**Kick-off: mobile robot platform for teaching and research**

University and college robotics labs want a ready-built platform for mapping, navigation and vision courses. Their technicians repair it with hand tools, and students bolt their own equipment to it without drilling. We plan 100 a year.

**Driving.** It carries 50 kg in straight travel at 0.8 m/s, climbs 25° ramps and an 80 mm step, and turns on the spot. It runs at 24 V for four hours on a charge, at an average of 96 W. Use is indoors and on dry paving. Fingers and dirt must stay out of the moving parts; no water rating is needed.

**Size.** With instruments: at most 700 mm wide, 950 mm long, 1 m high and 60 kg, so that it passes lab doors and two people can lift it.

**Instruments it must carry**
- Two scanners, 72 x 72 x 54 mm, four M3 on a 41 mm square. One sees at least 180° ahead, the other 150° behind. Some buyers will later put the front one inside the body: leave it room and a view.
- Depth camera, 249 x 66 x 66 mm, 1/4-20 thread, lens at least 600 mm up.
- Ultrasonic beacon, 52 mm square, sounding to four sides and upward, above everything else.
- Computer, 155 x 155 x 78 mm, VESA 100, 19 V.
- Monitor, 310 x 204 mm, VESA 75, turned by hand from straight ahead to at least 50° left.

**Stopping.** A red button must cut the drives but leave the computer on. No single stuck contact may keep a drive alive.

**Cost.** Aim for 4,000 euros works cost with instruments, and at most 5,000 euros of tooling for the whole product.

**Making.** Our own shop machines, saws, folds and welds. Suppliers within a day's drive cast, mould, extrude, forge, print, plate, paint and assemble electronics.

## Design

I size the drive at the brief's limits: 60 kg of robot and 50 kg of payload, 110 kg in all. On a 25° ramp that pulls back with 110 × 9.81 × sin 25° = 456 N.

**One drive for ramp, step and turn**

A steered axle can't turn on the spot. Two driven wheels with castors can, but a castor would have to be as big as a drive wheel to mount 80 mm. So I use four equal fixed wheels and steer by running the two sides at different speeds.

The wheel is a bought 3.00-4 scooter wheel, 254 mm across. It meets the step's edge 47 mm below its axle; a 200 mm wheel would meet it only 20 mm below, almost as a wall. The air tyres are the only springing.

Skid steering scrubs the tyres sideways, and the wheelbase sets how hard. With 386 mm between axles, 535 mm between wheel centres and a grip of 0.7, each side needs 0.7 × 1079 N × 193/535 × 0.127 m = 35 N m at 110 kg. A square layout, 535 by 535, would need 48. The short wheelbase still leaves 132 mm between the tyres.

The ramp asks 456 × 0.127 / 2 = 29 N m a side. For the step, half the weight stands 118 mm behind the edge: 540 N × 0.118 m = 64 N m, or 32 a side, before the rear wheels push.

Four hub motors would give each wheel only half its side's torque, just when one wheel has the grip, and would double the gearboxes, drivers and encoders. The cost aim settles it: one 250 W brushed motor a side, chained to both wheels. Its 0.8 N m passes a 35:1 planetary gearbox at 85%, giving 23.8 N m, and 17 teeth drive 24, giving 33.6 N m, or about 32 after chain loss. The driver's 30 A trip allows 53 N m at the gearbox, more than twice its rated torque. At 3,000 rpm the wheel turns at 61 rpm, which is 0.8 m/s.

Each gearmotor with its encoder is 215 mm long, more than half the tub's width. I stagger the two by 86 mm fore and aft, which leaves 8 mm between them. The left motor therefore has a 52-link chain forward and a 70-link chain aft, and the right one the reverse. At peak a chain pulls 53 N m / 25.9 mm = 2,050 N.

Two per cent of wear lengthens the long chain by 13 mm. Each axle unit therefore slides 6.5 mm in slots, moved by a draw screw, and nothing rubs on the chain. Blind plugs in the floor let a finger feel the slack.

Each axle is 20 mm C45, turned and ground, in two 6004 bearings 52 mm apart. The long chain acts 35 mm inboard of the inner bearing: 2,050 × 35 = 72 N m, or 91 MPa, against a yield of about 300; fatigue, with torque and wheel load added, is still to be worked out. That bearing sees 2,050 × 87/52 = 3.4 kN from the chain and, at right angles, about 0.7 kN from an evenly loaded wheel that scrubs sideways, or 1.4 if it carries half the weight: 3.7 kN together, against a static rating of about 5 kN. The housings are turned from 6061 bar.

**A body that clears the step**

A moulded or cast body would spend the tooling money several times over. A frame of slotted profile would pass that 2 kN through joints that hold by friction. I fold and weld a tub from 2 mm S235, with cross members and end walls, and back the wall at each axle with a 5 mm plate. Steel is affordable because the mass limit has room.

The floor is 80 mm up between the axles. Nose and tail reach a step before the tyres do, so the floor rises to 88 mm there. The shell is a separate weldment of 1.5 mm DC01 in flat facets, which need only straight bends. It drops over the tub with 1.5 mm to spare on each side; shims fill the gap, and M5 screws behind the wheels hold it.

The deck is two planks sawn from 15 x 180 mm slotted profile, so students clamp things with slot nuts. The rear plank rests over a cross member and the rear wall, the front one over a cross member and the shell's folded side edges. Under each lies a sealed hatch, one over the electronics and one over the battery.

**Power and stopping**

96 W for four hours is 384 Wh, exactly 24 V × 16 Ah. In lead that is about 11 kg; a lithium iron phosphate pack is 3.8 kg. It stands in the rear bay, balancing the camera and monitor. The loads take 40.5 A rated and 70.5 A peak, and the pack gives 50 A, or 100 A for 10 s.

A folded aluminium tray across the tub carries the boards, cools the drivers through pads and covers the middle of the chains. The stop button drops a main relay and a relay in each motor's lead, and also removes the drivers' gate supply. Any one of these stops a drive. All three hang on the button, so it has two contacts in series: a single one that stuck would keep the drives alive. The computer's supply doesn't pass through them.

**Where the instruments look from**

The front scanner hangs under a printed shelf ahead of the nose. Its beam is 134 mm up, and the tyres first cut the view at 108° to either side. On a 25° ramp its lower front corner still clears by about 17 mm. The rear one stands inside the tail behind a 26 mm slot and sees about 86° to either side. The nose has a like slot, with room behind it for the buyers who want the scanner inside. Four M3 holes in the floor and a plugged 18 mm hole in the front wall wait for it and its lead. They set it 11 mm ahead of that wall, where the lead turns, and 2 mm behind the shell's bottom lip, which must drop past it.

The camera stands on a 30 mm profile mast, which also carries the computer and, on a short rail, the monitor's swivel. The beacon has its own 20 mm mast, so that its sounders are 97 mm above the camera's top. At 100 a year the odd-shaped mounts are sintered in PA12, with no tools. The monitor's leads have slack for its whole swing.

**Building and reaching things**

The tub is welded and coated first. Axle units, motors, chains, electronics and battery follow from above. Then come the shell, wheels, hatch covers, deck and masts. Leads fast to the shell plug in through the hatches. To change the battery, a technician unplugs the beacon and the rear outlet, unties the outlet's lead from the rear mast, undoes four deck screws, lifts the rear plank with its mast, removes the cover, takes off the battery's leads and undoes two strap screws.

**Against the brief**

- 50 kg at 0.8 m/s, and 25°: met by calculation on the level, and for short climbs: 29 N m a side, and about 2 more for rolling, against about 71 at the driver's trip, and a grip of 0.47 against 0.7. Long climbs aren't shown: 31 against the continuous 32 rests on estimated losses, so the motors' heating must be measured. The deck's strength under the load must be calculated. I estimate that it tips at 31° with the load centred and its weight at deck level; a tall load on the ramp is to be tested. Such a load eats into those 6° of margin, so the greatest height of its centre on a ramp must be worked out for a stop on the way down, proved in that test and marked on the deck.
- Turning on the spot: met, 35 N m a side and 2 for rolling against 71. At 110 kg it goes a little over the continuous rating, for seconds; a grippier floor asks more.
- 80 mm step: missed by calculation without a run-up, and to be tested. The torque is there, but not the grip: with the rear wheels at the edge, the front ones carry only (193 − 118) / (386 − 118) = 28% of a centred weight, which asks a grip of about 1.0 against 0.7. Wheels, wheelbase or tyres must change, and the tail's screw heads clear the edge by only 6 mm before the tyres sag.
- Four hours: to be tested. At 96 W the pack's full rated charge is just enough, with nothing in reserve for ageing. A larger pack must go in, sized from its maker's ageing figures and for the brakes I ask for below, which draw current while it drives; its cradle grows with it, across or upward, as the hatch is only 120 mm long against the pack's 110. Whether the axle ends and leads leave that room must be checked.
- Size: met, at 625 mm of 700 over the hub caps, 840 mm of 950 from scanner shelf to switch knob, and 863 mm of 1,000 to the beacon's aerial.
- Mass: met before the brakes, wheel guards, bumper, larger pack and the change for the step, estimated at 46 to 52 kg; those must share the 8 kg left, and the first robot gets weighed.
- Views: met by the body, which leaves about 216° free ahead and 172° behind; the scanners' own angle must match. The inside front position has room, a slot and all its holes, so the buyer needn't drill, but it sees only about 168° past the tyres, less once they have guards; whether the lost angle matters there is a question for the buyer.
- Camera lens at 700 mm (600 asked), beacon on top, monitor turning 58° (50° asked), 95 W at 19 V for the 65 W computer: met.
- Stop button: met. It cuts the drives and leaves the computer on, and no single stuck contact, in a relay or in the button, keeps a drive alive.
- Fingers and dirt: met for fingers at the drive bay with its hatches shut, by end walls, baffles, covers and seals. Against dirt, rubber plugs shut the two 11 mm screwdriver holes in the front baffle, and foam strips the 4 mm gaps between baffles and end walls. Still missed for dirt, which can rise through the 1.5 mm between shell and tub and over the tub's edge; missed too at the wheels, which turn unguarded beside the body. That gap needs a seal that the shell can drop past; each wheel needs a fixed guard, within the 37 mm a side that the width limit leaves, clear of the step and of the 180° ahead and 150° behind that the scanners, as fitted, must see.
- Equipment without drilling: met, by the deck's slots for M5 nuts.
- Hand tools: met except for pressed parts. The axle bearings and the motors' sun gears need a press, so a lab swaps the whole axle unit or gearmotor.
- Cost and tooling: not costed. Two motors, bought wheels, folded sheet, stock profile and printed mounts serve them, but quotes must be summed against the 4,000 and 5,000 euros before release.

Some weak spots stay open. There is no holding brake: the relays short the motors at rest, and I estimate that it still creeps down a 15° ramp at 0.06 m/s with 50 kg aboard, so it mustn't be left on one. Each motor must get a spring-applied brake that closes when the stop button is pressed or the power is off, and that stops and holds the loaded robot on 25°; room for it must be found. On the way down, brake and shorted motors together must slow it by less than (tan 31° × cos 25° − sin 25°) × 9.81 = 1.2 m/s², or it tips; that is still to be shown. The model that follows still lacks the change of wheels, wheelbase or tyres for the step, the brakes, the larger pack, the wheel guards, the seal between shell and tub, the load's height mark and a front bumper; all of them must be in it before release. The front scanner's shelf is the first thing to hit a wall, with the scanner only 2 mm behind its edge; the bumper must stand ahead of both, clear of beam and ramp. Foot-screw heads hang to 77 mm above the floor between the axles; the step's edge passes about 20 mm below them. With all instruments fitted, only about 100 mm of deck is clear between the converter and the rear mast's foot, so a wide payload means moving something: the converter needs another place, unless the labs, still to be asked, need no more.

design.py (build123d, millimetres) builds the pieces and their assembly, and ends with product, the parts list, where each made piece names the folder of its shop programs. Its other words: bodies: what moves as one, the first standing still; joins: how the copies of a body hold; joints: a tree, each at 0 in the pose drawn; stops: copies that meet at the end of a range; couples: gears, screws, belts and cables; rolls: how it runs on the floor; cables: drawn only; order: each copy with the way it comes from, and how far; show: about six seconds of the product at work; along: threaded on before the wire is fixed; carries: the load of its use; yearly: how many are made in a year; spec: the ratings, loads, sizes and flows of such a product; drives: what moves each axis; tools: tool points with their payload. Part 1 of 4:

FILE: design.py
"""Four-wheel skid-steered research robot. The nose points to -x; the robot's left is -y."""
import copy
import math

from build123d import *


# Running gear
WHEELBASE, TRACK, TYRE_D, TYRE_W = 386, 535, 254, 82
AXLE_X, AXLE_Z, WHEEL_Y = WHEELBASE / 2, TYRE_D / 2, TRACK / 2
TREAD_PAIRS, TREAD_H = 18, 3

# Shell: a welded skin of flat facets
LENGTH, TOP_Z, SKIRT_Z, SHELL_Y = 726, 273, 80, 205
OVERHANG_Z = 88  # underside of nose and tail, which reach an 80 step before the tyres do
SHELL_T, SHELL_R, SEAM_GAP, WELD_GAP = 1.5, 2, 0.2, 0.02
SLOPE = 28
NOSE_X, NOSE_Y, CHEEK_X, BROW_X, FACET_Y = -356, 80, -274, -153, 135
CREST_X, HAUNCH_X = 247, 303
TAIL_X, TAIL_Y = NOSE_X + LENGTH, 103
SLOT_Z, SLOT_H, SLOT_MARGIN = 126, 26, 20
TAIL_SLOT_Z = 132
LIP_W = 25  # bottom flanges of the skirts
SIDE_BOLT_X, SIDE_BOLT_Z, SHIM_W, ARCH_W = 135, (100, 160), 18, 96  # behind the wheels
BAFFLE_X, BAFFLE_Z, TAIL_BAFFLE_Z, ACCESS_D = 250, 181.5, 149, 11
STRIP_W, STRIP_H = 10, 10  # foam between an end wall and a baffle
HATCH_L, HATCH_W, HATCH_OFFSET, HATCH_R = 120, 300, 20, 12  # one under each plank: over the electronics, and over battery and fuses
FALL = math.tan(math.radians(SLOPE))
RIDGE_X = -221
NOSE_Z = TOP_Z - (RIDGE_X - NOSE_X) * FALL
PANEL_D, PANEL_FLAT, PANEL_PLAY = 19, 8.5, 0.1  # M19 barrels, with a flat against turning
STOP_S, STOP_Y, OUTLET_Y = 22, -100, -58  # down the rear slope, and across
TAIL_ROW_Z, TAIL_ROW_Y = 177, (-80, -48, -16, 16)  # sockets
SWITCH_Y, SWITCH_BARREL_D, SWITCH_BOLT_PITCH = 65, 24, 54
RADIO_Y = 100  # the handset's aerial, on the rear slope

# Tub
TUB_T, TUB_R, TUB_Y, TUB_TOP, TUB_LIP, TUB_INSET = 2, 2, 202, 180, 22, 2
FLOOR_Z, TONGUE_Z = SKIRT_Z + TUB_T, OVERHANG_Z + TUB_T
FLOOR_GAP, JOGGLE_X, JOGGLE_ANGLE, FRONT_TONGUE_Y = 2.5, 252, 30, 156
WALL_Y, SHIM_T, DOUBLER_T, END_WALL_X = TUB_Y - TUB_T, SHELL_Y - SHELL_T - TUB_Y, 5, 246
CROSS_X, CROSS_TAB, CROSS_LIP, CROSS_TOP_Y = 101, 40, 14, 192
NOTCH_Y, NOTCH_W, NOTCH_Z, TRIM_Y, TRIM_L, TRIM_T = 135, 70, 245, 141, 44, 1.5  # the leads' way over each plate
REAR_GAP_W, REAR_GAP_Z, WALL_GROMMET = 224, 160, (-108, 120)
INSPECTION_X, INSPECTION_D = 126, 30  # under each chain, to feel its slack and oil it

# Axle units
BEARING_BORE, BEARING_D, BEARING_W, BEARING_SPAN = 20, 42, 12, 52  # 6004-2RS
HOUSING_Y, HOUSING_L, HOUSING_D, HOUSING_LIP, HOUSING_LIP_D = 158, 72, 52, 2.5, 37
HOUSING_BORE, FLANGE_D, FLANGE_T, FLANGE_PCD, FLANGE_ANGLE = 41.98, 88, 12, 76, 60  # bore N7
TAKE_UP, LET_OUT, DRAW_TAP_L = 6.5, 1, 17  # a unit slides from its pinion to take up 2% of wear in the long chain, and toward it to close the chain
FLANGE_Y = WALL_Y - DOUBLER_T - FLANGE_T
DRAW_Y = FLANGE_Y + FLANGE_T / 2
CLIP_T, CLIP_GROOVE_D, CLIP_GROOVE_W = 1.75, 44.5, 1.85  # DIN 472 42 x 1.75
COLLAR_Y = HOUSING_Y + HOUSING_L - HOUSING_LIP
COLLAR_D, COLLAR_L = 26, 12
SEAT_D, SLIDE_D, RELIEF_D = 20.01, 19.97, 19.6
SPACER_D, SPACER_BORE = 26, 20.2
INNER_BEARING_Y = COLLAR_Y - BEARING_W - BEARING_SPAN
THREAD_D, THREAD_RELIEF_D, THREAD_RELIEF_L, AXLE_TIP_Y = 16, 13, 4, 299.5
KEY_W, KEY_SEAT_DEPTH, KEYWAY_TO, KEY_GRIP = 6, 3.5, 12.8, 0.03  # DIN 6885, seats P9
SPROCKET_KEY_L, WHEEL_KEY_L, KEY_SEAT_R = 18, 25, BEARING_BORE / 2 - KEY_SEAT_DEPTH
END_TAP_L, CENTRE_L = 22, 5
CLAMP_DRAW = 0.5  # a shaft ends this far inside its hub, so that the washer bears on the hub

# Chain drive, ISO 606 06B
PITCH, ROLLER_D, CHAIN_INNER_W, PLATE_H = 9.525, 6.35, 5.72, 8.2
PINION_TEETH, SPROCKET_TEETH, TOOTH_W, TOOTH_SEAT_R, TOOTH_FLANK = 17, 24, 5.3, 3.25, 24
TOOTH_RELIEF, TOOTH_RELIEF_H = 1.2, 4.7
SPROCKET_Y, SPROCKET_L, SPROCKET_HUB_D = 132, 20, 38
ROW_Y = {"short": SPROCKET_Y + SPROCKET_L - TOOTH_W / 2, "long": SPROCKET_Y + TOOTH_W / 2}
MOTOR_X, MOTOR_Y, GEAR_RATIO = 43, 114, 35
CHAINS = {"short": (-1, 52), "long": (1, 70)}  # the left side's axle that it reaches, links
CHAIN_PHASE = {"short": 0.5, "long": 0}  # pitches from the line of centres to a roller

# Gearmotors and their brackets
GEARBOX_D, GEARBOX_L, CAN_D, MOTOR_L, PILOT_D, MOTOR_PCD, CAN_PCD, CAN_FLANGE_T = 80, 72, 76, 195, 40, 64, 92, 6
ENCODER_L, ENCODER_PCD = 20, 46
BRACKET_T, BRACKET_W, BRACKET_TOP, BRACKET_FOOT, BRACKET_L, BRACKET_RAIL_H, BRACKET_WAIST = 4, 84, 40, 60, 198, 28, 32
FOOT_BOLTS = [(-89, 135), (-89, 164), (89, 149), (89, 164)]  # along the left side and outboard: close to the cross members, clear of the chains

# Wheels
RIM_D, RIM_RING_D, RIM_HALF, RIM_FLANGE_T, RIM_BORE = 127, 102, 35, 6, 92
BEAD_D, BEAD_GRIP = 101.6, 0.6  # 4 inch bead seat
RIM_STEP, RIM_WEB_T, RIM_HUB_D, RIM_NUT_ROOM_D, RIM_JOINT_Z, RIM_ROOT_D = 6, 6, 34, 36, 26, 66
RIM_BOSS_D, RIM_BOSS_Z, RIM_DISH_D, RIM_DISH_Z, SPOKES = 48, 20, 90, 34, 4
SPOKE_BACK = [(52, 3), (34, 14), (14.5, 18)]
SPOKE_FRONT = [(52, -7.5), (38, 1.5), (22, 1)]
WINDOW_R = 2
RIM_BOLT_R, RIM_BOLT_ANGLE = 27, 21
VALVE_NOTCH_W, VALVE_ANGLE, VALVE_Z, VALVE_R, VALVE_TIP_Z = 9, 60, 12, 37, 31
CAP_D, CAP_TOP_D, CAP_H, CAP_BRIM, CAP_CROWN, CAP_FLUTE_D, CAP_FLUTE_R, CAP_FLUTE_ANGLE = 46, 32, 25, 6, 4, 18, 25.5, 68
CAP_RECESS_D, CAP_RECESS_L, CAP_ARM_T, CAP_SLIT_W, CAP_ARM_L, CAP_BARB, CAP_BARB_L = 29, 14, 1.3, 19, 12, 0.5, 2.5
SPOKE_ANGLES = {"short": 22, "long": 65}
HUB_Y = COLLAR_Y + COLLAR_L
HUB_END_Y = WHEEL_Y + RIM_STEP

# Battery
BATTERY_X, BATTERY_L, BATTERY_W, BATTERY_H = 172, 190, 110, 110
PAD_T, PAD_FITTED, STRAP_T, STRAP_W, STRAP_FOOT, STRAP_BOLT_Y, CRADLE_H = 6, 4, 1.5, 40, 24, 111, 26
CRADLE_Z = FLOOR_Z + STRAP_T
BATTERY_Z = CRADLE_Z + PAD_FITTED
STRAP_Z = BATTERY_Z + BATTERY_H + PAD_FITTED

# Electronics
TRAY_W, TRAY_T, TRAY_LIP = 150, 2, 14
TRAY_Z = TUB_TOP + TRAY_T
TRAY_BOLTS = [(x, y) for x in (-52, 52) for y in (-190, 190)]
BOARD_T, BOARD_CORNER, BOARD_HOLE_D, STANDOFF_L = 1.6, 3, 3.2, 6
BOARD_Z = TUB_TOP + STANDOFF_L
CONTROL_SIZE, CONTROL_AT, DRIVER_SIZE, DRIVER_Y, BOARD_HOLE_IN = (70, 110), (-29, -20), (100, 72), 148, 4.5
CONTROL_PORTS = {"left driver": (-14, 48), "receiver": (5, 48), "supply": (18, 48), "right driver": (-14, -48), "right encoder": (10, -48),
                 "left encoder": (-29, 30), "USB": (-29, -8), "relay": (29, 4), "stop": (29, -12)}
DRIVER_PORTS, POWER_PIN_PITCH = {"supply": (-22, 28), "motor": (22, 28), "signal": (0, -30)}, 7.2  # XT60
TRAY_GROMMET = (-MOTOR_X, 94)
RELAYS_AT, BUS_AT, BREAKERS_AT, RECEIVER_AT = ((12, 58), (-44, 58), (0, -93)), (9, 91), (22, -26), (55, 0)  # relays: main, left, right
RELAY_BOLTS, BUS_BOLTS, BREAKER_BOLTS, RECEIVER_BOLTS = [(-21, 0), (21, 0)], [(-33, 0), (33, 0)], [(0, -48), (0, 48)], [(0, -26), (0, 26)]
THERMAL_PAD = (46, 20, 4.5)
POWER_X, POWER_BOLTS = -186, [(x, y) for x in (-32, 32) for y in (-62, 62)]
EAR_T = 3
GROMMET_HOLE_D, GROMMET_BORE, DECK_GROMMET_BORE = 18, 14, 10
REAR_LIDAR_X, INNER_LIDAR_X = 304, -293  # the second is for buyers who want the front lidar inside: the shell's lip must drop past it

# Deck: 15180 profile, slot 8
PLANK_W, PLANK_T, PLANK_L, SLOT_PITCH, PLANK_X = 180, 15, 396, 45, (-51, 153)
COVER_L, COVER_W, COVER_T, SEAL_W, SEAL_T, PACKER_W, PACKER_T = 380, 176, 1, 8, 3, 20, 2  # under each plank
COVER_Z = TOP_Z + PACKER_T
PLANK_Z = COVER_Z + COVER_T
DECK_Z, ARCH_ROOF_T = PLANK_Z + PLANK_T, 2.5
DECK_BOLT_X, DECK_BOLT_Y = 1.5 * SLOT_PITCH, 178
HOOD_GROMMET = (sum(PLANK_X) / 2, -165)
GUARD_L, GUARD_W, GUARD_T = 42, 14, 2
CONVERTER_AT, CONVERTER_SIZE = (PLANK_X[0] + SLOT_PITCH / 2, -93), (38, 110, 32)
CONVERTER_BOLTS = [(s * SLOT_PITCH / 2, 64) for s in (-1, 1)]
# A slot's mouth, lip, width, depth of the full width, whole depth, floor
SLOT_8, SLOT_6, SLOT_DECK = (8.2, 2.2, 16.5, 4.7, 9, 8), (6.2, 1.8, 11, 3.1, 6.1, 5.4), (8.2, 2.2, 18, 6.2, 12, 10)

# Masts and what they carry
MAST_X, MAST_W, MAST_L, MAST_BORE = PLANK_X[0] - SLOT_PITCH, 30, 357, 6.8
POLE_X, POLE_W, POLE_L, POLE_BORE, POLE_TAP_L = PLANK_X[1] - SLOT_PITCH / 2, 20, 507, 4.2, 14
RAIL_Z, RAIL_L = 510, 120
ANGLE_L, ANGLE_W, ANGLE_T, ANGLE_NEAR, ANGLE_FAR = 28, 20, 4.5, 12.5, 19
GUSSET_ANGLE_L, GUSSET_ANGLE_W, GUSSET_SLOTS = 58, 28, ((16, 30), (42, 48))  # behind the front mast
MONITOR_W, MONITOR_H, MONITOR_T, MONITOR_Z, MONITOR_TURN = 310, 204, 9, 432, 58
SWIVEL_Y, SWIVEL_REACH, SWIVEL_OFFSET, SWIVEL_CLAMP_R, ARM_T, ARM_W, ARM_HEEL = -85, 72, 16, 30, 3, 114, 14
BUSH_D, BUSH_HEAD_D, BUSH_HEAD_T, BUSH_PLAY, BUSH_EDGE, NYLON_T, WAVE_GAP = 10, 20, 3, 0.3, 0.3, 2, 0.7
BUSH_L = 2 * NYLON_T + ARM_T + WAVE_GAP
MONITOR_VESA = 75  # VESA 75
MONITOR_PORTS_Z = (-45, -64, -83)
PC_X, PC_Y, PC_Z, PC_SIDE, PC_T = -36, -25, 493, 155, 78
PC_VESA, PC_BRACKET_T, PC_BRACKET_H, PC_BRACKET_Y, PC_BRACKET_BOLT_Z = 100, 2, 120, 37, 40  # VESA 100
PC_PORTS = {"power": (30, 38), "lidar": (14, -58), "base": (14, -38), "rear lidar": (14, -18), "camera": (14, 2), "video": (30, -58), "monitor": (30, -38), "beacon": (30, -18)}
PC_FREE_PORTS, PC_NETWORK_PORT = [(30, z) for z in (-50, -30, -10, 10)], (30, 36, 12, 14)  # four USB and one RJ45 on the far side
PC_AERIALS, PORT_SIZE = ((48, 68), (62, 68)), (12, 4.5, 8)  # USB type A
ADAPTER_WALL, ADAPTER_DEPTH, ADAPTER_T, ADAPTER_W, ADAPTER_BOLT_Z, SOCKET_PLAY = 4.3, 24, 7, 112, -14, 0.4
ADAPTER_POCKET_Y, ADAPTER_POCKET = 40, (3, 22, 4)  # in the plate's front edge
TRIPOD_D, TRIPOD_L, TRIPOD_SINK = 6.35, 9.5, 3.5  # 1/4-20 x 3/8, sunk in the plate
CAMERA_X, CAMERA_W, CAMERA_D, CAMERA_H, CAMERA_BOLT_X = -146, 249, 66, 66, 18
BEACON_W, BEACON_TOP_W, BEACON_CORNER, BEACON_BASE_H, BEACON_CAP_H, BEACON_ROOM = 78, 60, 5, 18, 21, 54
BEACON_SOCKET_W, BEACON_SOCKET_L, BEACON_FLOOR, HORN_D, HORN_THROAT_D, HORN_Z = 30, 20, 4, 36, 26, 20
BEACON_BOLT, BEACON_POST, BEACON_BOARD_Z, AERIAL_AT = 30, 20.5, 8, (19, 19)
PLUG_WAY = (10, 17)  # lets a USB plug through the beacon's floor
LIDAR_W, LIDAR_BASE_H, LIDAR_TURRET_D, LIDAR_H, LIDAR_PITCH = 72, 22, 66, 54, 41
SHELF_W, SHELF_L, SHELF_T, SHELF_Z, SHELF_WEB_T, SHELF_TONGUE, GUSSET_T, GUSSET_L = 84, 95, 5, 181, 8, 49, 12, 26
LIDAR_X = NOSE_X - 57
SHELF_BOLT_S, SHELF_BOLT_Y, SHELF_WEB_BOLT_Z = 22, 20, 191
SHELF_GAP, LIDAR_LEAD_Y = 13, 14  # between the gussets, for the lead and its plug

# Holes for screws (ISO 273) and for self-clinching nuts and standoffs
CLEAR = {3: 3.4, 4: 4.5, 5: 5.5, 6: 6.6, 8: 9}
CLINCH_HOLE = {3: 4.2, 4: 5.4, 5: 6.4, 6: 8.7}
PITCH_OF = {3: 0.5, 4: 0.7, 5: 0.8, 6: 1, 8: 1.25, 16: 2}

ON_BASE = (Align.CENTER, Align.CENTER, Align.MIN)
UNDER = (Align.CENTER, Align.CENTER, Align.MAX)
SIDES = (-1, 1)


def polar(radius, angle):
    return radius * math.cos(math.radians(angle)), radius * math.sin(math.radians(angle))


def square(pitch_x, pitch_y=None):
    """The four corners of a hole pattern."""
    return [(a * pitch_x / 2, b * (pitch_y or pitch_x) / 2) for a in SIDES for b in SIDES]


def shifted(points, by):
    return [(x + by[0], y + by[1]) for x, y in points]


def facing(point, way, x_way=None):
    """A place at point whose z axis lies along way."""
    return Plane(origin=point, x_dir=x_way, z_dir=way).location


def half_section(*points):
    """The (radius, z) outline of a round piece, ready to be revolved about z."""
    with BuildSketch(Plane.XZ) as outline:
        Polygon(*points, align=None)
    return outline.sketch


def bent_section(plane, points, thickness, radius):
    """The section of a bent sheet whose middle runs through points; radius is the inside one."""
    with BuildSketch(plane) as section:
        with BuildLine():
            FilletPolyline(*points, radius=radius + thickness / 2)
        trace(line_width=thickness)
    return section.sketch


# ---------------------------------------------------------------- shell
FRONT_SLOPE = Plane((NOSE_X, 0, NOSE_Z), x_dir=(1, 0, FALL), z_dir=(-FALL, 0, 1))
REAR_SLOPE = Plane((CREST_X, 0, TOP_Z), x_dir=(1, 0, -FALL), z_dir=(FALL, 0, 1))
DECK_BOLTS = [(plank + x, y) for plank in PLANK_X for x, y in square(2 * DECK_BOLT_X, 2 * DECK_BOLT_Y)]
CROSS_BOLTS = [(x, y) for x, y in DECK_BOLTS if x in (PLANK_X[0] - DECK_BOLT_X, PLANK_X[1] - DECK_BOLT_X)]
WALL_BOLTS = [(x, y) for x, y in DECK_BOLTS if x == PLANK_X[1] + DECK_BOLT_X]
HOOD_BOLTS = [p for p in DECK_BOLTS if p not in CROSS_BOLTS + WALL_BOLTS]
SIDE_BOLTS = [(s * SIDE_BOLT_X, z) for s in SIDES for z in SIDE_BOLT_Z]


def shell_facets():
    """The corners of each facet on the outer skin. At a seam, the facet listed first laps over the other."""
    knee_x = NOSE_X + (CHEEK_X - NOSE_X) * (FACET_Y - NOSE_Y) / (SHELL_Y - NOSE_Y)
    pair = lambda x, y, z: {s: (x, s * y, z) for s in SIDES}
    nose, knee = pair(NOSE_X, NOSE_Y, NOSE_Z), pair(knee_x, FACET_Y, NOSE_Z + (knee_x - NOSE_X) * FALL)
    ridge, brow, crest = pair(RIDGE_X, FACET_Y, TOP_Z), pair(BROW_X, SHELL_Y, TOP_Z), pair(CREST_X, SHELL_Y, TOP_Z)
    cheek = pair(CHEEK_X, SHELL_Y, TOP_Z - (BROW_X - CHEEK_X) * FALL)
    haunch = pair(HAUNCH_X, SHELL_Y, TOP_Z - (HAUNCH_X - CREST_X) * FALL)
    tail = pair(TAIL_X, TAIL_Y, TOP_Z - (TAIL_X - CREST_X) * FALL)
    across = lambda *pairs: [p[-1] for p in pairs] + [p[1] for p in reversed(pairs)]
    low = lambda p: {s: (*p[s][:2], OVERHANG_Z) for s in SIDES}
    sill = [pair(s * AXLE_X, SHELL_Y, SKIRT_Z) for s in SIDES]
    facets = {"top": across(ridge, brow, crest), "front slope": across(nose, knee, ridge), "rear slope": across(crest, haunch, tail)}
    for name, corners in (("facet", (knee, cheek, brow, ridge)), ("side", (brow, cheek, low(cheek), *sill, low(haunch), haunch, crest)),
                          ("nose cheek", (nose, knee, cheek, low(cheek), low(nose))), ("tail cheek", (tail, haunch, low(haunch), low(tail)))):
        facets |= {f"{name} {s}": [p[s] for p in corners] for s in SIDES}
    facets |= {"nose": across(nose, low(nose)), "nose lip": across(low(nose), low(cheek)),
               "tail": across(tail, low(tail)), "tail lip": across(low(tail), low(haunch))}
    return {name: [Vector(p) for p in corners] for name, corners in facets.items()}


def fold_up(base, flanges, relief=0):
    """Adds a base panel of the shell and its edge flanges, with their bends, to the part in hand."""
    facets = shell_facets()
    rank, inside = list(facets), Vector(0, 0, (SKIRT_Z + TOP_Z) / 2)

    def inward(name):
        a, b, c = facets[name][:3]
        normal = (b - a).cross(c - b).normalized()
        return normal if normal.dot(inside - a) > 0 else -normal

    def flat_part(name):
        """A facet's corners, set back for its bends and seams, and the ends of each edge at which a bend starts."""
        corners, normal, edges = facets[name], inward(name), []
        middle = sum(corners, Vector()) / len(corners)
        for a, b in zip(corners, corners[1:] + corners[:1]):
            other = next((n for n in rank if n != name and a in facets[n] and b in facets[n]), None)
            angle = math.radians(normal.get_angle(inward(other))) if other else 0
            folded = base in (name, other) and (name in flanges or other in flanges) and other
            if folded:
                setback = (SHELL_R + SHELL_T) * math.tan(angle / 2)
            else:
                gap = SEAM_GAP if other in flanges else WELD_GAP
                setback = SHELL_T * math.sin(angle) + gap if other and rank.index(other) < rank.index(name) else 0
            into = normal.cross(b - a).normalized()
            into = into if into.dot(middle - a) > 0 else -into
            edges.append((a + into * setback, (b - a).normalized(), into, folded))
        outline = [p + way * ((q - p).dot(into) / way.dot(into)) for (p, way, _, _), (q, _, into, _) in zip(edges[-1:] + edges, edges)]
        return outline, {e[3]: (k, (k + 1) % len(outline), e[2]) for k, e in enumerate(edges) if e[3]}

    (panel, folds), normal = flat_part(base), inward(base)
    extrude(Face(Wire.make_polygon(panel)), SHELL_T, dir=normal)
    for name in flanges:
        (i, j, into), (outline, own) = folds[name], flat_part(name)
        a, way = panel[i], normal.cross(into)
        flange = outline[own[base][1]:] + outline[:own[base][1]]
        reach = [sorted((p - a).dot(way) for p in line) for line in ((a, panel[j]), (flange[0], flange[-1]))]
        low, high = max(reach[0][0], reach[1][0]), min(reach[0][1], reach[1][1])
        strip = [a + way * (low + relief), a + way * (high - relief)]
        revolve(Face(Wire.make_polygon(strip + [p + normal * SHELL_T for p in strip[::-1]])), Axis(a + normal * (SHELL_R + SHELL_T), way), normal.get_angle(inward(name)))
        for _ in SIDES:  # a sharp corner that would stand in the next bend is cut square
            along = (flange[0] - a).dot(way)
            over, run = along - min(max(along, low), high), (flange[0] - flange[1]).dot(way)
            if abs(over) > 0.01 and over * run > 0.01:
                flange[:1] = [flange[0] - way * over, flange[0] + (flange[1] - flange[0]) * (over / run)]
            flange.reverse()
        extrude(Face(Wire.make_polygon(flange)), SHELL_T, dir=inward(name))


def scan_slot(wall_x, wall_y, corner_x, z):
    """The plan of a scan slot: it stops square to each cheek, short of the seam."""
    corner, along = Vector(corner_x, SHELL_Y), Vector(corner_x - wall_x, SHELL_Y - wall_y).normalized()
    out = Vector(-along.Y, along.X) * math.copysign(5, -wall_x)
    end, far = corner - along * SLOT_MARGIN, wall_x + math.copysign(10, wall_x)
    half = [tuple(end - out)[:2], tuple(end + out)[:2], (far, SHELL_Y)]
    with BuildSketch(Plane.XY.offset(z)) as plan:
        Polygon(*half, *[(x, -y) for x, y in reversed(half)], align=None)
    return plan.sketch


def panel_hole():
    """For an M19 barrel; its flat looks toward +x."""
    with BuildSketch() as hole:
        Circle(PANEL_D / 2 + PANEL_PLAY)
        split(bisect_by=Plane.YZ.offset(PANEL_FLAT + PANEL_PLAY), keep=Keep.BOTTOM)
    return hole.sketch


def make_hood():
    """Top, slopes, corner facets and side walls in one blank; its seams are welded and ground flush."""
    with BuildPart() as hood:
        fold_up("top", ["front slope", "rear slope", "facet -1", "facet 1", "side -1", "side 1"], SHELL_T)  # corner reliefs
        with BuildSketch(Plane.XY.offset(TOP_Z)):
            with Locations(*[(x + HATCH_OFFSET, 0) for x in PLANK_X]):
                RectangleRounded(HATCH_L, HATCH_W, HATCH_R)
            with Locations(*CROSS_BOLTS, *WALL_BOLTS):
                Circle(CLEAR[6] / 2)
            with Locations(*HOOD_BOLTS):
                Circle(CLINCH_HOLE[5] / 2)
            with Locations(HOOD_GROMMET):
                Circle(GROMMET_HOLE_D / 2)
        extrude(amount=-SHELL_T, mode=Mode.SUBTRACT)
        with BuildSketch(Plane.XZ):  # arches that drop over the bearing housings
            with Locations(*[(s * (AXLE_X + (TAKE_UP - LET_OUT) / 2), SKIRT_Z) for s in SIDES]):
                SlotCenterToCenter(2 * (AXLE_Z - SKIRT_Z), ARCH_W, rotation=90)
            with Locations(*SIDE_BOLTS):
                Circle(CLEAR[6] / 2)
        extrude(amount=SHELL_Y, both=True, mode=Mode.SUBTRACT)
        with BuildSketch(FRONT_SLOPE):
            with Locations(*[(SHELF_BOLT_S, s * SHELF_BOLT_Y) for s in SIDES]):
                Circle(CLEAR[4] / 2)
        extrude(amount=2 * SHELL_T, both=True, mode=Mode.SUBTRACT)
        with BuildSketch(REAR_SLOPE):
            with Locations((STOP_S, STOP_Y), (STOP_S, OUTLET_Y)):
                add(panel_hole())
            with Locations((STOP_S, RADIO_Y)):
                Circle(CLEAR[8] / 2)
        extrude(amount=2 * SHELL_T, both=True, mode=Mode.SUBTRACT)
    return hood.part


def shell_plan(inset, z):
    """The shell's outline seen from above, less inset all round."""
    half = [(NOSE_X, NOSE_Y), (CHEEK_X, SHELL_Y), (HAUNCH_X, SHELL_Y), (TAIL_X, TAIL_Y)]
    with BuildSketch(Plane.XY.offset(z)) as plan:
        Polygon(*[(x, -y) for x, y in half], *reversed(half), align=None)
        offset(amount=-inset, kind=Kind.INTERSECTION)
    return plan.sketch


SLOT_FLOORS = {"nose": Plane.XY.offset(SLOT_Z - SLOT_H / 2), "tail": Plane.XY.offset(TAIL_SLOT_Z - SLOT_H / 2)}
TAIL_FACE = Plane((TAIL_X, 0, TAIL_ROW_Z), x_dir=(0, 0, 1), z_dir=(1, 0, 0))  # x is up, and y is toward the robot's left
SWITCH_BOLTS = [(0, s * SWITCH_BOLT_PITCH / 2) for s in SIDES]


def end_panel(name, slot):
    """Adds the nose or tail, down to its scan slot's lower edge, to the part in hand."""
    fold_up(name, [f"{name} cheek -1", f"{name} cheek 1"])
    extrude(slot, SLOT_H / 2, both=True, mode=Mode.SUBTRACT)
    split(bisect_by=SLOT_FLOORS[name], keep=Keep.TOP)


def make_nose():
    with BuildPart() as nose:
        end_panel("nose", scan_slot(NOSE_X, NOSE_Y, CHEEK_X, SLOT_Z))
        with Locations(facing((NOSE_X, 0, SHELF_WEB_BOLT_Z), (1, 0, 0))):
            Cylinder(CLEAR[4] / 2, 3 * SHELL_T, mode=Mode.SUBTRACT)
    return nose.part


def make_tail():
    """Rear wall with the rear lidar's slot, the row of sockets and the main switch"""
    with BuildPart() as tail:
        end_panel("tail", scan_slot(TAIL_X, TAIL_Y, HAUNCH_X, TAIL_SLOT_Z))
        with BuildSketch(TAIL_FACE):
            with Locations(*[(0, -y) for y in TAIL_ROW_Y]):
                add(panel_hole())
            with Locations((0, -SWITCH_Y)):
                Circle(SWITCH_BARREL_D / 2 + 0.25)
                with Locations(*SWITCH_BOLTS):
                    Circle(CLEAR[5] / 2)
        extrude(amount=-SHELL_T, mode=Mode.SUBTRACT)
    return tail.part


def skirt(name):
    """The band under a scan slot, bent up from a lip that lies flush round a tongue of the tub's floor."""
    with BuildPart() as band:
        fold_up(f"{name} lip", [name, f"{name} cheek -1", f"{name} cheek 1"], SHELL_T)
        split(bisect_by=SLOT_FLOORS[name], keep=Keep.BOTTOM)
        extrude(shell_plan(LIP_W, OVERHANG_Z), SHELL_T, dir=(0, 0, 1), mode=Mode.SUBTRACT)
    return band.part


def make_nose_skirt():
    return skirt("nose")


def make_tail_skirt():
    return skirt("tail")


OVER_SCREWS = FRONT_SLOPE.from_local_coords((SHELF_BOLT_S, 0))
ACCESS_HOLES = [(OVER_SCREWS.X + (OVER_SCREWS.Z - BAFFLE_Z - SHELL_T / 2) * FALL, s * SHELF_BOLT_Y) for s in SIDES]  # a screwdriver's way to the shelf's screws


def make_nose_baffle():
    """Roofs the room behind the scan slot, and keeps dirt and fingers from the drive bay."""
    with BuildPart() as baffle:
        extrude(shell_plan(SHELL_T + SEAM_GAP, BAFFLE_Z), SHELL_T, dir=(0, 0, 1))
        split(bisect_by=Plane.YZ.offset(-BAFFLE_X), keep=Keep.BOTTOM)
        with Locations(*[(x, y, BAFFLE_Z + SHELL_T) for x, y in ACCESS_HOLES]):
            Hole(ACCESS_D / 2)
    return baffle.part


def make_tail_baffle():
    """Roofs the rear lidar's room, under the sockets and their leads."""
    with BuildPart() as baffle:
        extrude(shell_plan(SHELL_T + SEAM_GAP, TAIL_BAFFLE_Z), SHELL_T, dir=(0, 0, 1))
        split(bisect_by=Plane.YZ.offset(BAFFLE_X), keep=Keep.TOP)
    return baffle.part


def baffle_strip(half_width):
    """Stuck to an end wall, and squeezed by a baffle from 12 high to 10. The origin is in the wall's face, under the baffle.
    The tub's sides stand proud of the wall: half_width is the strip's between them."""
    with BuildPart() as strip:
        with BuildSketch():
            Rectangle(STRIP_W, 2 * half_width, align=(Align.MIN, Align.CENTER))
            with Locations((TUB_INSET, 0)):
                Rectangle(STRIP_W - TUB_INSET, 2 * TUB_Y, align=(Align.MIN, Align.CENTER))
        extrude(amount=-STRIP_H)
    return strip.part


def make_nose_strip():
    return baffle_strip(TUB_Y - TUB_LIP)


def make_tail_strip():
    return baffle_strip(WALL_Y)


def make_side_shim():
    """Fills the gap that lets the shell drop over the tub."""
    low, high = SIDE_BOLT_Z
    with BuildPart() as shim:
        with BuildSketch() as outline:
            with Locations((0, SKIRT_Z)):
                Rectangle(SHIM_W, high + SHIM_W - SKIRT_Z, align=(Align.CENTER, Align.MIN))
            chamfer(outline.vertices().group_by(Axis.Y)[-1], SHIM_W / 3)
            with Locations((0, low), (0, high)):
                Circle(CLEAR[6] / 2, mode=Mode.SUBTRACT)
        extrude(amount=SHIM_T)
    return shim.part


def make_hatch_cover():
    """Lies under a plank, whose screws press its seal on the hood."""
    with BuildPart() as cover:
        with BuildSketch():
            RectangleRounded(COVER_W, COVER_L, 3)
            with Locations(*square(2 * DECK_BOLT_X, 2 * DECK_BOLT_Y)):
                Circle(CLEAR[6] / 2, mode=Mode.SUBTRACT)
        extrude(amount=COVER_T)
    return cover.part


def make_hatch_seal():
    """Squeezed by a third."""
    with BuildPart() as seal:
        with BuildSketch():
            RectangleRounded(HATCH_L + 2 * SEAL_W, HATCH_W + 2 * SEAL_W, HATCH_R + SEAL_W)
            RectangleRounded(HATCH_L, HATCH_W, HATCH_R, mode=Mode.SUBTRACT)
        extrude(amount=SEAL_T)
    return seal.part


def make_deck_packer():
    """Carries a plank's end, and sets the seal's squeeze."""
    with BuildPart() as packer:
        with BuildSketch():
            RectangleRounded(COVER_W, PACKER_W, 3)
            with GridLocations(2 * DECK_BOLT_X, 0, 2, 1):
                Circle(CLEAR[6] / 2, mode=Mode.SUBTRACT)
        extrude(amount=PACKER_T)
    return packer.part


# ---------------------------------------------------------------- chassis
MOTOR_BOLTS = [(s * x, -s * y) for s in (1, -1) for x, y in FOOT_BOLTS]
INSPECTION_HOLES = square(2 * INSPECTION_X, 2 * SPROCKET_Y + SPROCKET_L)
STRAP_BOLTS = [(BATTERY_X, s * STRAP_BOLT_Y) for s in SIDES]
REAR_LIDAR_BOLTS = shifted(square(LIDAR_PITCH), (REAR_LIDAR_X, 0))
INNER_LIDAR_HOLES = shifted(square(LIDAR_PITCH), (INNER_LIDAR_X, 0))
FLANGE_BOLTS = square(*polar(FLANGE_PCD, FLANGE_ANGLE))
DRAW_BOLTS = [(s * DRAW_Y, AXLE_Z - FLOOR_Z) for s in SIDES]  # across an end wall, and up


def axle_slots():
    """An axle unit's ways in wall and doubler, about the axle; +x leads away from the pinion."""
    with BuildSketch() as slots:
        with Locations(((TAKE_UP - LET_OUT) / 2, 0)):
            SlotCenterToCenter(TAKE_UP + LET_OUT, HOUSING_D + 0.3)
            with Locations(*FLANGE_BOLTS):
                SlotCenterToCenter(TAKE_UP + LET_OUT, CLEAR[6])
    return slots.sketch


def floor_tongue(way, half_width):
    """The floor beyond an end wall, stepped up to the level of the skirt's lip."""
    low, high = FLOOR_Z - TUB_T / 2, TONGUE_Z - TUB_T / 2
    path = [(END_WALL_X, low), (JOGGLE_X, low), (JOGGLE_X + (high - low) / math.tan(math.radians(JOGGLE_ANGLE)), high), (TAIL_X, high)]
    with BuildPart() as tongue:
        extrude(bent_section(Plane.XZ, [(way * x, z) for x, z in path], TUB_T, TUB_R), half_width, both=True)
        with BuildSketch():
            add(shell_plan(LIP_W + FLOOR_GAP, 0))
            with Locations((CHEEK_X + FLOOR_GAP, 0)):
                Rectangle(HAUNCH_X - CHEEK_X - 2 * FLOOR_GAP, 2 * half_width, align=(Align.MIN, Align.CENTER))
        extrude(amount=TUB_TOP, dir=(0, 0, 1), mode=Mode.INTERSECT)
    return tongue.part


def make_tub():
    """Floor and side walls, with a return flange on each wall."""
    y, low, high = TUB_Y - TUB_T / 2, FLOOR_Z - TUB_T / 2, TUB_TOP - TUB_T / 2
    half = [(TUB_Y - TUB_LIP, high), (y, high), (y, low)]
    with BuildPart() as tub:
        extrude(bent_section(Plane.YZ, half + [(-a, b) for a, b in reversed(half)], TUB_T, TUB_R), END_WALL_X + TUB_INSET, both=True)
        add([floor_tongue(-1, FRONT_TONGUE_Y), floor_tongue(1, WALL_Y - TUB_R - FLOOR_GAP)])
        with BuildSketch(Plane.XY.offset(SKIRT_Z)):
            for places, hole in ((REAR_LIDAR_BOLTS + INNER_LIDAR_HOLES, CLEAR[3]), (MOTOR_BOLTS, CLEAR[6] + 0.4), (INSPECTION_HOLES, INSPECTION_D),
                                 (STRAP_BOLTS, CLINCH_HOLE[5]), (shifted(POWER_BOLTS, (POWER_X, 0)), CLINCH_HOLE[4])):
                with Locations(*places):
                    Circle(hole / 2)
        extrude(amount=TONGUE_Z - SKIRT_Z, mode=Mode.SUBTRACT)
        with BuildSketch(Plane.XY.offset(TUB_TOP)):
            with Locations(*TRAY_BOLTS):
                Circle(CLINCH_HOLE[4] / 2)
        extrude(amount=-TUB_T, mode=Mode.SUBTRACT)
        with BuildSketch(Plane.XZ):
            with Locations((0, AXLE_Z)), PolarLocations(AXLE_X, 2):
                add(axle_slots())
            with Locations(*SIDE_BOLTS):
                Circle(CLEAR[6] / 2)
        extrude(amount=TUB_Y, both=True, mode=Mode.SUBTRACT)
    return tub.part


DOUBLER_TAPS = [(SIDE_BOLT_X - AXLE_X, z - AXLE_Z) for z in SIDE_BOLT_Z]


def doubler_blank():
    near, far = CROSS_X + TUB_T + WELD_GAP, END_WALL_X - TUB_T - WELD_GAP
    with BuildPart() as doubler:
        with BuildSketch() as outline:
            with Locations((near - AXLE_X, FLOOR_Z + TUB_R - AXLE_Z)):
                Rectangle(far - near, TUB_TOP - TUB_T - FLOOR_Z - 2 * TUB_R, align=Align.MIN)
            fillet(outline.vertices(), 3)
            add(axle_slots(), mode=Mode.SUBTRACT)
        extrude(amount=DOUBLER_T)
    return doubler.part


def make_doubler():
    """Backs the wall at an axle, from cross member to end wall. The origin is on the axle.
    At peak torque the chain's 2050 N twist it by 130 N m, and stress it to 140 MPa at most."""
    with BuildPart() as doubler:
        add(doubler_blank())
        with Locations(*DOUBLER_TAPS):  # M5
            Hole(5 / 2)
    return doubler.part


UPRIGHT_H = TOP_Z - SHELL_T - FLOOR_Z


def upright(x, bolts):
    """Adds a plate that stands across the tub at x, with two tabs for deck screws and two notches for leads. The origin is under its rear face."""
    top, under_lip, ease, middle = UPRIGHT_H, TUB_TOP - TUB_T - FLOOR_Z, TUB_R + 1, -TUB_T / 2
    extrude(bent_section(Plane.XZ, [(middle, 0), (middle, top + middle), (-CROSS_TAB, top + middle)], TUB_T, TUB_R), WALL_Y, both=True)
    with BuildSketch(Plane.YZ) as cut_away:
        Polygon((WALL_Y, 0), (WALL_Y, ease), (WALL_Y - ease, 0), align=None)
        Polygon((WALL_Y, under_lip - ease), (WALL_Y, top), (CROSS_TOP_Y, top), (CROSS_TOP_Y, under_lip + 12),
                (TUB_Y - TUB_LIP - 1, under_lip + 4), (TUB_Y - TUB_LIP - 1, under_lip), (WALL_Y - ease, under_lip), align=None)
        with Locations((NOTCH_Y, top)):
            RectangleRounded(NOTCH_W, 2 * (top + FLOOR_Z - NOTCH_Z), 6)
        mirror(about=Plane.YZ)
    extrude(cut_away.sketch, -CROSS_TAB, mode=Mode.SUBTRACT)
    with BuildSketch(Plane.XY.offset(top)) as holes:
        with Locations(*shifted(bolts, (-x, 0))):
            Circle(CLINCH_HOLE[5] / 2)
    extrude(holes.sketch, -TUB_T, mode=Mode.SUBTRACT)


def make_cross_member():
    """Carries the deck on two tabs, and on a lip short enough for a motor to lift past it."""
    with BuildPart() as member:
        upright(-CROSS_X, CROSS_BOLTS[:2])
        with Locations((-CROSS_LIP, 0, UPRIGHT_H)):
            Box(CROSS_TAB, 2 * NOTCH_Y, TUB_T, align=(Align.MAX, Align.CENTER, Align.MAX), mode=Mode.SUBTRACT)
        with BuildSketch(Plane.YZ):
            with Locations(*[(s * (SPROCKET_Y + SPROCKET_L / 2), 0) for s in SIDES]):  # the chains' way
                RectangleRounded(40, 170, 6)
            with Locations(*[(s * NOTCH_Y, (TUB_TOP + NOTCH_Z) / 2 - FLOOR_Z - 4) for s in SIDES]):
                RectangleRounded(NOTCH_W - 10, 44, 10)
            with Locations((0, UPRIGHT_H / 2)):
                RectangleRounded(164, UPRIGHT_H - 40, 16)
        extrude(amount=-TUB_T, mode=Mode.SUBTRACT)
    return member.part


def make_rear_wall():
    """Shuts the drive bay off from the rear scan slot, and carries the deck's rear edge."""
    with BuildPart() as wall:
        upright(END_WALL_X, WALL_BOLTS)
        with BuildSketch(Plane.YZ):
            with Locations((0, REAR_GAP_Z - FLOOR_Z)):
                RectangleRounded(REAR_GAP_W, UPRIGHT_H, 16, align=(Align.CENTER, Align.MIN))
            with Locations((WALL_GROMMET[0], WALL_GROMMET[1] - FLOOR_Z)):
                Circle(GROMMET_HOLE_D / 2)
            with Locations(*DRAW_BOLTS):
                Circle(CLEAR[6] / 2)
        extrude(amount=-CROSS_TAB, mode=Mode.SUBTRACT)
    return wall.part


def make_front_wall():
    """Shuts the drive bay off from the front scan slot, and ties the tub's walls together."""
    with BuildPart() as wall:
        with BuildSketch() as outline:
            Rectangle(2 * WALL_Y, TUB_TOP - TUB_T - FLOOR_Z, align=(Align.CENTER, Align.MIN))
            chamfer(outline.vertices(), TUB_R + 1)
            with Locations((WALL_GROMMET[0], WALL_GROMMET[1] - FLOOR_Z)):  # for the lead of a lidar inside the nose
                Circle(GROMMET_HOLE_D / 2, mode=Mode.SUBTRACT)
            with Locations(*DRAW_BOLTS):
                Circle(CLEAR[6] / 2, mode=Mode.SUBTRACT)
        extrude(amount=TUB_T)
    return wall.part


def make_motor_bracket():
    """An angle from one cross member to the other: it takes the chains' pull. The origin is on the motor's axis, in its mounting face."""
    under = FLOOR_Z - AXLE_Z
    foot, rail, near, far, cheek = under + BRACKET_T / 2, under + BRACKET_RAIL_H, MOTOR_X - BRACKET_L / 2, MOTOR_X + BRACKET_L / 2, BRACKET_W / 2
    with BuildPart() as bracket:
        section = bent_section(Plane.YZ.offset(MOTOR_X), [(BRACKET_TOP, BRACKET_T / 2), (foot, BRACKET_T / 2), (foot, BRACKET_FOOT)], BRACKET_T, BRACKET_T)
        extrude(section, BRACKET_L / 2, both=True)
        with BuildSketch() as outline:
            Polygon((near, under), (far, under), (far, rail), (cheek + 24, rail), (cheek - 6, BRACKET_TOP), (6 - cheek, BRACKET_TOP), (near, rail), align=None)
            fillet(outline.vertices().filter_by_position(Axis.Y, rail, BRACKET_TOP), 8)
            Circle(PILOT_D / 2 + 0.15, mode=Mode.SUBTRACT)
            with PolarLocations(MOTOR_PCD / 2, 4, 45):
                Circle(CLEAR[6] / 2, mode=Mode.SUBTRACT)
        extrude(amount=BRACKET_FOOT, mode=Mode.INTERSECT)
        with BuildSketch(Plane.XZ.offset(-under)):
            with Locations(*shifted(FOOT_BOLTS, (MOTOR_X, -MOTOR_Y))):
                Circle(CLINCH_HOLE[6] / 2)
            with Locations((MOTOR_X, BRACKET_FOOT)):
                RectangleRounded(140, 2 * (BRACKET_FOOT - BRACKET_WAIST), 16)
        extrude(amount=-BRACKET_T, mode=Mode.SUBTRACT)
    return bracket.part


STRAP_LEG_Y = BATTERY_L / 2 + 0.5 + STRAP_T / 2


def make_battery_cradle():
    """Its two tabs lie under the strap's feet."""
    x, z = BATTERY_W / 2 + 0.5 + STRAP_T / 2, STRAP_T / 2
    with BuildPart() as cradle:
        extrude(bent_section(Plane.XZ, [(-x, CRADLE_H), (-x, z), (x, z), (x, CRADLE_H)], STRAP_T, STRAP_T), BATTERY_L / 2 - 15, both=True)
        with BuildSketch():
            RectangleRounded(STRAP_W, 2 * (STRAP_LEG_Y + STRAP_FOOT), 3)
            with GridLocations(0, 2 * STRAP_BOLT_Y, 1, 2):
                Circle(CLEAR[5] / 2, mode=Mode.SUBTRACT)
        extrude(amount=STRAP_T)
    return cradle.part


def make_battery_strap():
    half = [(STRAP_LEG_Y + STRAP_FOOT, STRAP_T / 2), (STRAP_LEG_Y, STRAP_T / 2), (STRAP_LEG_Y, STRAP_Z - CRADLE_Z + STRAP_T / 2)]
    with BuildPart() as strap:
        extrude(bent_section(Plane.YZ, half + [(-a, b) for a, b in reversed(half)], STRAP_T, STRAP_T), STRAP_W / 2, both=True)
        with Locations(*[(0, s * STRAP_BOLT_Y) for s in SIDES]):
            Cylinder(CLEAR[6] / 2, 2 * STRAP_T, mode=Mode.SUBTRACT)
    return strap.part


def make_battery_pad():
    with BuildPart() as pad:
        with BuildSketch():
            RectangleRounded(STRAP_W - 2, BATTERY_L - 34, 4)
        extrude(amount=PAD_T)
    return pad.part


def board_holes(size):
    return square(size[0] - 2 * BOARD_HOLE_IN, size[1] - 2 * BOARD_HOLE_IN)


STANDOFFS = shifted(board_holes(CONTROL_SIZE), CONTROL_AT) + [p for s in (1, -1) for p in shifted(board_holes(DRIVER_SIZE), (0, s * DRIVER_Y))]
UNIT_BOLTS = [p for relay in RELAYS_AT for p in shifted(RELAY_BOLTS, relay)] + shifted(BUS_BOLTS, BUS_AT) + shifted(BREAKER_BOLTS, BREAKERS_AT) + shifted(RECEIVER_BOLTS, RECEIVER_AT)
TRAY_GROMMETS = [(s * TRAY_GROMMET[0], s * TRAY_GROMMET[1]) for s in (1, -1)]


def make_tray():
    """Lies across the tub's flanges: it carries the electronics, cools the drivers and guards the chains."""
    x, z = TRAY_W / 2 - TRAY_T / 2, TRAY_T / 2
    with BuildPart() as tray:
        extrude(bent_section(Plane.XZ, [(-x, TRAY_LIP), (-x, z), (x, z), (x, TRAY_LIP)], TRAY_T, TRAY_T), WALL_Y - TUB_R, both=True)
        with BuildSketch():
            for places, hole in ((TRAY_BOLTS, CLEAR[4]), (STANDOFFS, CLINCH_HOLE[3]), (UNIT_BOLTS, CLINCH_HOLE[4]), (TRAY_GROMMETS, GROMMET_HOLE_D)):
                with Locations(*places):
                    Circle(hole / 2)
        extrude(amount=TRAY_T, mode=Mode.SUBTRACT)
    return tray.part


def bare_board(size):
    with BuildPart() as board:
        with BuildSketch():
            RectangleRounded(*size, BOARD_CORNER)
            with Locations(*board_holes(size)):
                Circle(BOARD_HOLE_D / 2, mode=Mode.SUBTRACT)
        extrude(amount=BOARD_T)
    return board.part


def make_control_board():
    return bare_board(CONTROL_SIZE)


def make_driver_board():
    return bare_board(DRIVER_SIZE)


# ---------------------------------------------------------------- axles and chain drive
LEAD_IN = 0.5
FLANGE_Z = FLANGE_Y - HOUSING_Y
DRAW_HOLE = facing((FLANGE_D / 2, 0, DRAW_Y - HOUSING_Y), (1, 0, 0))
CLIP_Z = INNER_BEARING_Y - HOUSING_Y
AXLE_START, AXLE_SHOULDER, AXLE_END = (y - COLLAR_Y for y in (SPROCKET_Y + CLAMP_DRAW, HUB_END_Y - THREAD_RELIEF_L, AXLE_TIP_Y))
SPROCKET_KEY_Z, WHEEL_KEY_Z = SPROCKET_Y + SPROCKET_L / 2 - COLLAR_Y, (COLLAR_L + AXLE_SHOULDER) / 2
KEY_SEATS = [(SPROCKET_KEY_Z - 1, SPROCKET_L + KEY_W + 2), (WHEEL_KEY_Z, WHEEL_KEY_L)]  # middle and length; the sprocket's runs out at the axle's end
LONG_SPACER_L, SHORT_SPACER_L = BEARING_SPAN - BEARING_W, INNER_BEARING_Y - SPROCKET_Y - SPROCKET_L


def make_housing():
    """Both bearings lie in one bore, between a lip and a circlip. The origin is in its mouth."""
    bore, barrel, flange, c = HOUSING_BORE / 2, HOUSING_D / 2, FLANGE_D / 2, LEAD_IN
    with BuildPart() as housing:
        revolve(half_section((bore + c, 0), (barrel - c, 0), (barrel, c), (barrel, FLANGE_Z), (flange - c, FLANGE_Z), (flange, FLANGE_Z + c),
                             (flange, FLANGE_Z + FLANGE_T - c), (flange - c, FLANGE_Z + FLANGE_T), (barrel, FLANGE_Z + FLANGE_T),
                             (barrel, HOUSING_L - 2 * c), (barrel - 2 * c, HOUSING_L), (HOUSING_LIP_D / 2, HOUSING_L),
                             (HOUSING_LIP_D / 2, HOUSING_L - HOUSING_LIP), (bore, HOUSING_L - HOUSING_LIP), (bore, c)), Axis.Z)
        with Locations((0, 0, CLIP_Z)):
            Cylinder(CLIP_GROOVE_D / 2, CLIP_GROOVE_W, align=UNDER, mode=Mode.SUBTRACT)
        with Locations(*[(x, y, FLANGE_Z) for x, y in FLANGE_BOLTS]):  # M6
            Cylinder(6 / 2, FLANGE_T, align=ON_BASE, mode=Mode.SUBTRACT)
        with Locations(DRAW_HOLE):  # M6 for the draw screw, and the tap drill's run-on
            Hole(6 / 2, DRAW_TAP_L)
            Hole(5 / 2, DRAW_TAP_L + 2)
    return housing.part

def make_axle():
    """The origin is in the collar's inner face. The two bearing seats are ground to k6."""
    seat, slide, relief, collar, thread, neck, c = SEAT_D / 2, SLIDE_D / 2, RELIEF_D / 2, COLLAR_D / 2, THREAD_D / 2, THREAD_RELIEF_D / 2, LEAD_IN
    inner = INNER_BEARING_Y - COLLAR_Y
    with BuildPart() as axle:
        revolve(half_section((0, AXLE_START), (slide - c, AXLE_START), (slide, AXLE_START + c), (slide, inner - 1), (seat, inner), (seat, inner + BEARING_W),
                             (relief, inner + BEARING_W + 1), (relief, -BEARING_W - 1), (seat, -BEARING_W), (seat, 0), (collar - c, 0), (collar, c),
                             (collar, COLLAR_L - c), (collar - c, COLLAR_L), (slide, COLLAR_L), (slide, AXLE_SHOULDER - c), (slide - c, AXLE_SHOULDER),
                             (neck, AXLE_SHOULDER), (neck, AXLE_SHOULDER + THREAD_RELIEF_L), (thread, AXLE_SHOULDER + THREAD_RELIEF_L),
                             (thread, AXLE_END - 1.5), (thread - 1.5, AXLE_END), (0, AXLE_END)), Axis.Z)
        with Locations((0, 0, AXLE_START)):  # M8, and the tap drill's run-on
            Cylinder(8 / 2, END_TAP_L, align=ON_BASE, mode=Mode.SUBTRACT)
            Cylinder(6.8 / 2, END_TAP_L + 4, align=ON_BASE, mode=Mode.SUBTRACT)
        with Locations((0, 0, AXLE_END)):  # 60 degree centre
            Cone(0, CENTRE_L * math.tan(math.radians(30)), CENTRE_L, align=UNDER, mode=Mode.SUBTRACT)
        with BuildSketch(Plane.YZ.offset(KEY_SEAT_R)):
            for z, length in KEY_SEATS:
                with Locations((0, z)):
                    SlotOverall(length, KEY_W - KEY_GRIP, rotation=90)
        extrude(amount=KEY_W, mode=Mode.SUBTRACT)
    return axle.part


def spacer(length):
    with BuildPart() as tube:
        Cylinder(SPACER_D / 2, length, align=ON_BASE)
        Hole(SPACER_BORE / 2)
        chamfer(tube.edges().filter_by(GeomType.CIRCLE), 0.3)
    return tube.part


def make_bearing_spacer():
    return spacer(LONG_SPACER_L)


def make_sprocket_spacer():
    return spacer(SHORT_SPACER_L)


def pitch_radius(teeth):
    return PITCH / 2 / math.sin(math.pi / teeth)


def tooth_outline(teeth):
    """Roller seats, and flanks struck from the neighbouring seats. One seat lies on the x axis."""
    middle, flank = pitch_radius(teeth) * math.cos(math.pi / teeth), PITCH - TOOTH_SEAT_R
    rise, run = flank * math.sin(math.radians(TOOTH_FLANK)), flank * math.cos(math.radians(TOOTH_FLANK)) - PITCH / 2
    foot = PITCH / 2 - TOOTH_SEAT_R
    with BuildSketch() as outline:
        with BuildLine():
            for k in range(teeth):
                at = lambda x, y, turn=0.5: Vector(x, y).rotate(Axis.Z, (k + turn) * 360 / teeth)
                ThreePointArc(at(middle, foot, -0.5), at(pitch_radius(teeth) - TOOTH_SEAT_R, 0, 0), at(middle, -foot))
                RadiusArc(at(middle, -foot), at(middle + rise, -run), -flank)
                Line(at(middle + rise, -run), at(middle + rise, run))
                RadiusArc(at(middle + rise, run), at(middle, foot), -flank)
        make_face()
    return outline.sketch


def keyed_bore(bore, key, reach, start, end):
    """Cuts a bore with its lead-ins and its keyway (DIN 6885) through the part in hand."""
    r, c = bore / 2, LEAD_IN
    revolve(half_section((0, start), (r + c, start), (r, start + c), (r, end - c), (r + c, end), (0, end)), Axis.Z, mode=Mode.SUBTRACT)
    with Locations((0, 0, start)):
        Box(reach, key, end - start, align=(Align.MIN, Align.CENTER, Align.MIN), mode=Mode.SUBTRACT)


def tooth_row(teeth):
    """Both sides of each tooth are relieved, so that it finds its way between the chain's plates."""
    outline = tooth_outline(teeth)
    tip = max(Vector(v).length for v in outline.vertices())
    with BuildPart() as row:
        extrude(outline, TOOTH_W, dir=(0, 0, 1))
        revolve(half_section((0, 0), (tip - TOOTH_RELIEF_H, 0), (tip + TOOTH_RELIEF_H / 4, 1.25 * TOOTH_RELIEF), (tip + TOOTH_RELIEF_H / 4, TOOTH_W - 1.25 * TOOTH_RELIEF),
                             (tip - TOOTH_RELIEF_H, TOOTH_W), (0, TOOTH_W)), Axis.Z, mode=Mode.INTERSECT)
    return row.part


def make_sprocket():
    with BuildPart() as sprocket:
        add(tooth_row(SPROCKET_TEETH))
        Cylinder(SPROCKET_HUB_D / 2, SPROCKET_L, align=ON_BASE)
        chamfer(sprocket.edges().group_by(Axis.Z)[-1], LEAD_IN)
        keyed_bore(BEARING_BORE, KEY_W, KEYWAY_TO, 0, SPROCKET_L)
    return sprocket.part


def make_pinion():
    """Two rows of teeth: one chain runs forward from it, and one aft."""
    with BuildPart() as pinion:
        with Locations((0, 0, 0), (0, 0, SPROCKET_L - TOOTH_W)):
            add(tooth_row(PINION_TEETH), rotation=(0, 0, 180))
        Cylinder(SPROCKET_HUB_D / 2, SPROCKET_L, align=ON_BASE)
        keyed_bore(BEARING_BORE, KEY_W, KEYWAY_TO, 0, SPROCKET_L)
    return pinion.part


def chain_rollers(kind):
    """The rollers' places round the pinion (origin) and the sprocket (+x); the two strands share the few tenths of running in."""
    (way, links), phase = CHAINS[kind], CHAIN_PHASE[kind]
    centres, small, large = AXLE_X + way * MOTOR_X, pitch_radius(PINION_TEETH), pitch_radius(SPROCKET_TEETH)
    on_pinion = [Vector(polar(small, 180 + 360 / PINION_TEETH * (k + phase))) for k in range(PINION_TEETH // 4 + 1)]
    on_sprocket = [Vector(polar(large, -360 / SPROCKET_TEETH * (k + phase))) + Vector(centres, 0) for k in range(SPROCKET_TEETH // 4, -1, -1)]
    free = round(links / 2 - 2 * phase) + 2 - len(on_pinion) - len(on_sprocket)
    half = on_pinion + [on_pinion[-1] + (on_sprocket[0] - on_pinion[-1]) * (k / free) for k in range(1, free)] + on_sprocket
    return half + [Vector(p.X, -p.Y) for p in reversed(half) if p.Y < -0.01]


def make_chain(kind):
    rollers = chain_rollers(kind)
    links = list(zip(rollers, rollers[1:] + rollers[:1]))
    with BuildPart() as chain:
        for first, inside, thickness in ((0, CHAIN_INNER_W / 2, 1.3), (1, CHAIN_INNER_W / 2 + 1.3, 1)):
            with BuildSketch(Plane.XY.offset(inside), Plane.XY.offset(-inside - thickness)):
                for a, b in links[first::2]:
                    SlotCenterPoint((a + b) / 2, b, PLATE_H - 0.4 * first)
            extrude(amount=thickness)
        with Locations(*rollers):
            Cylinder(ROLLER_D / 2, CHAIN_INNER_W)
    return chain.part


# ---------------------------------------------------------------- wheels
VALVE = Plane((*polar(BEAD_D / 2, VALVE_ANGLE), VALVE_Z), x_dir=(0, 0, 1), z_dir=(*polar(1, VALVE_ANGLE), 0))
CATCH_Z = RIM_BOSS_Z - CAP_ARM_L + CAP_BARB_L


def make_inner_rim():
    """Barrel, inner flange and keyed hub of the split rim. The origin is in the tyre's middle plane."""
    bead, edge, bore, hub, c = BEAD_D / 2, RIM_D / 2, RIM_BORE / 2, RIM_HUB_D / 2, LEAD_IN
    back, seat, web = HUB_Y - WHEEL_Y, RIM_FLANGE_T - RIM_HALF, RIM_STEP - RIM_WEB_T
    with BuildPart() as rim:
        revolve(half_section((0, RIM_STEP), (bore, RIM_STEP), (bore, RIM_JOINT_Z - c), (bore + c, RIM_JOINT_Z), (bead - 1, RIM_JOINT_Z), (bead, RIM_JOINT_Z - 1),
                             (bead, seat), (edge - 1, seat), (edge, seat - 1), (edge, 1 - RIM_HALF), (edge - 1, -RIM_HALF), (bore, -RIM_HALF),
                             (bore, web), (hub, web), (hub, back), (0, back)), Axis.Z)
        keyed_bore(BEARING_BORE, KEY_W, KEYWAY_TO, back, RIM_STEP)
        with PolarLocations(RIM_BOLT_R, SPOKES, RIM_BOLT_ANGLE):
            Hole(CLEAR[5] / 2)
        with BuildSketch(VALVE):  # open to the rim's joint
            with Locations((RIM_JOINT_Z - VALVE_Z, 0)):
                SlotCenterToCenter(2 * (RIM_JOINT_Z - VALVE_Z), VALVE_NOTCH_W)
        extrude(amount=-10, mode=Mode.SUBTRACT)
    return rim.part


def rim_window():
    """The opening between one spoke's back and the next one's front."""
    front = [Vector(p).rotate(Axis.Z, 360 / SPOKES) for p in SPOKE_FRONT]
    with BuildSketch() as window:
        with BuildLine():
            ThreePointArc(*SPOKE_BACK)
            Line(SPOKE_BACK[-1], front[-1])
            ThreePointArc(*front)
            Polyline(front[0], (RIM_D / 2, RIM_D / 2), SPOKE_BACK[0])
        make_face()
        Circle(RIM_RING_D / 2, mode=Mode.INTERSECT)
        Circle(RIM_BOSS_D / 2, mode=Mode.SUBTRACT)
        fillet(window.vertices(), WINDOW_R)
    return window.sketch


RIM_TAP_L, RIM_SPIGOT_D, RIM_SPIGOT_L = 12, RIM_BORE - 0.1, 3
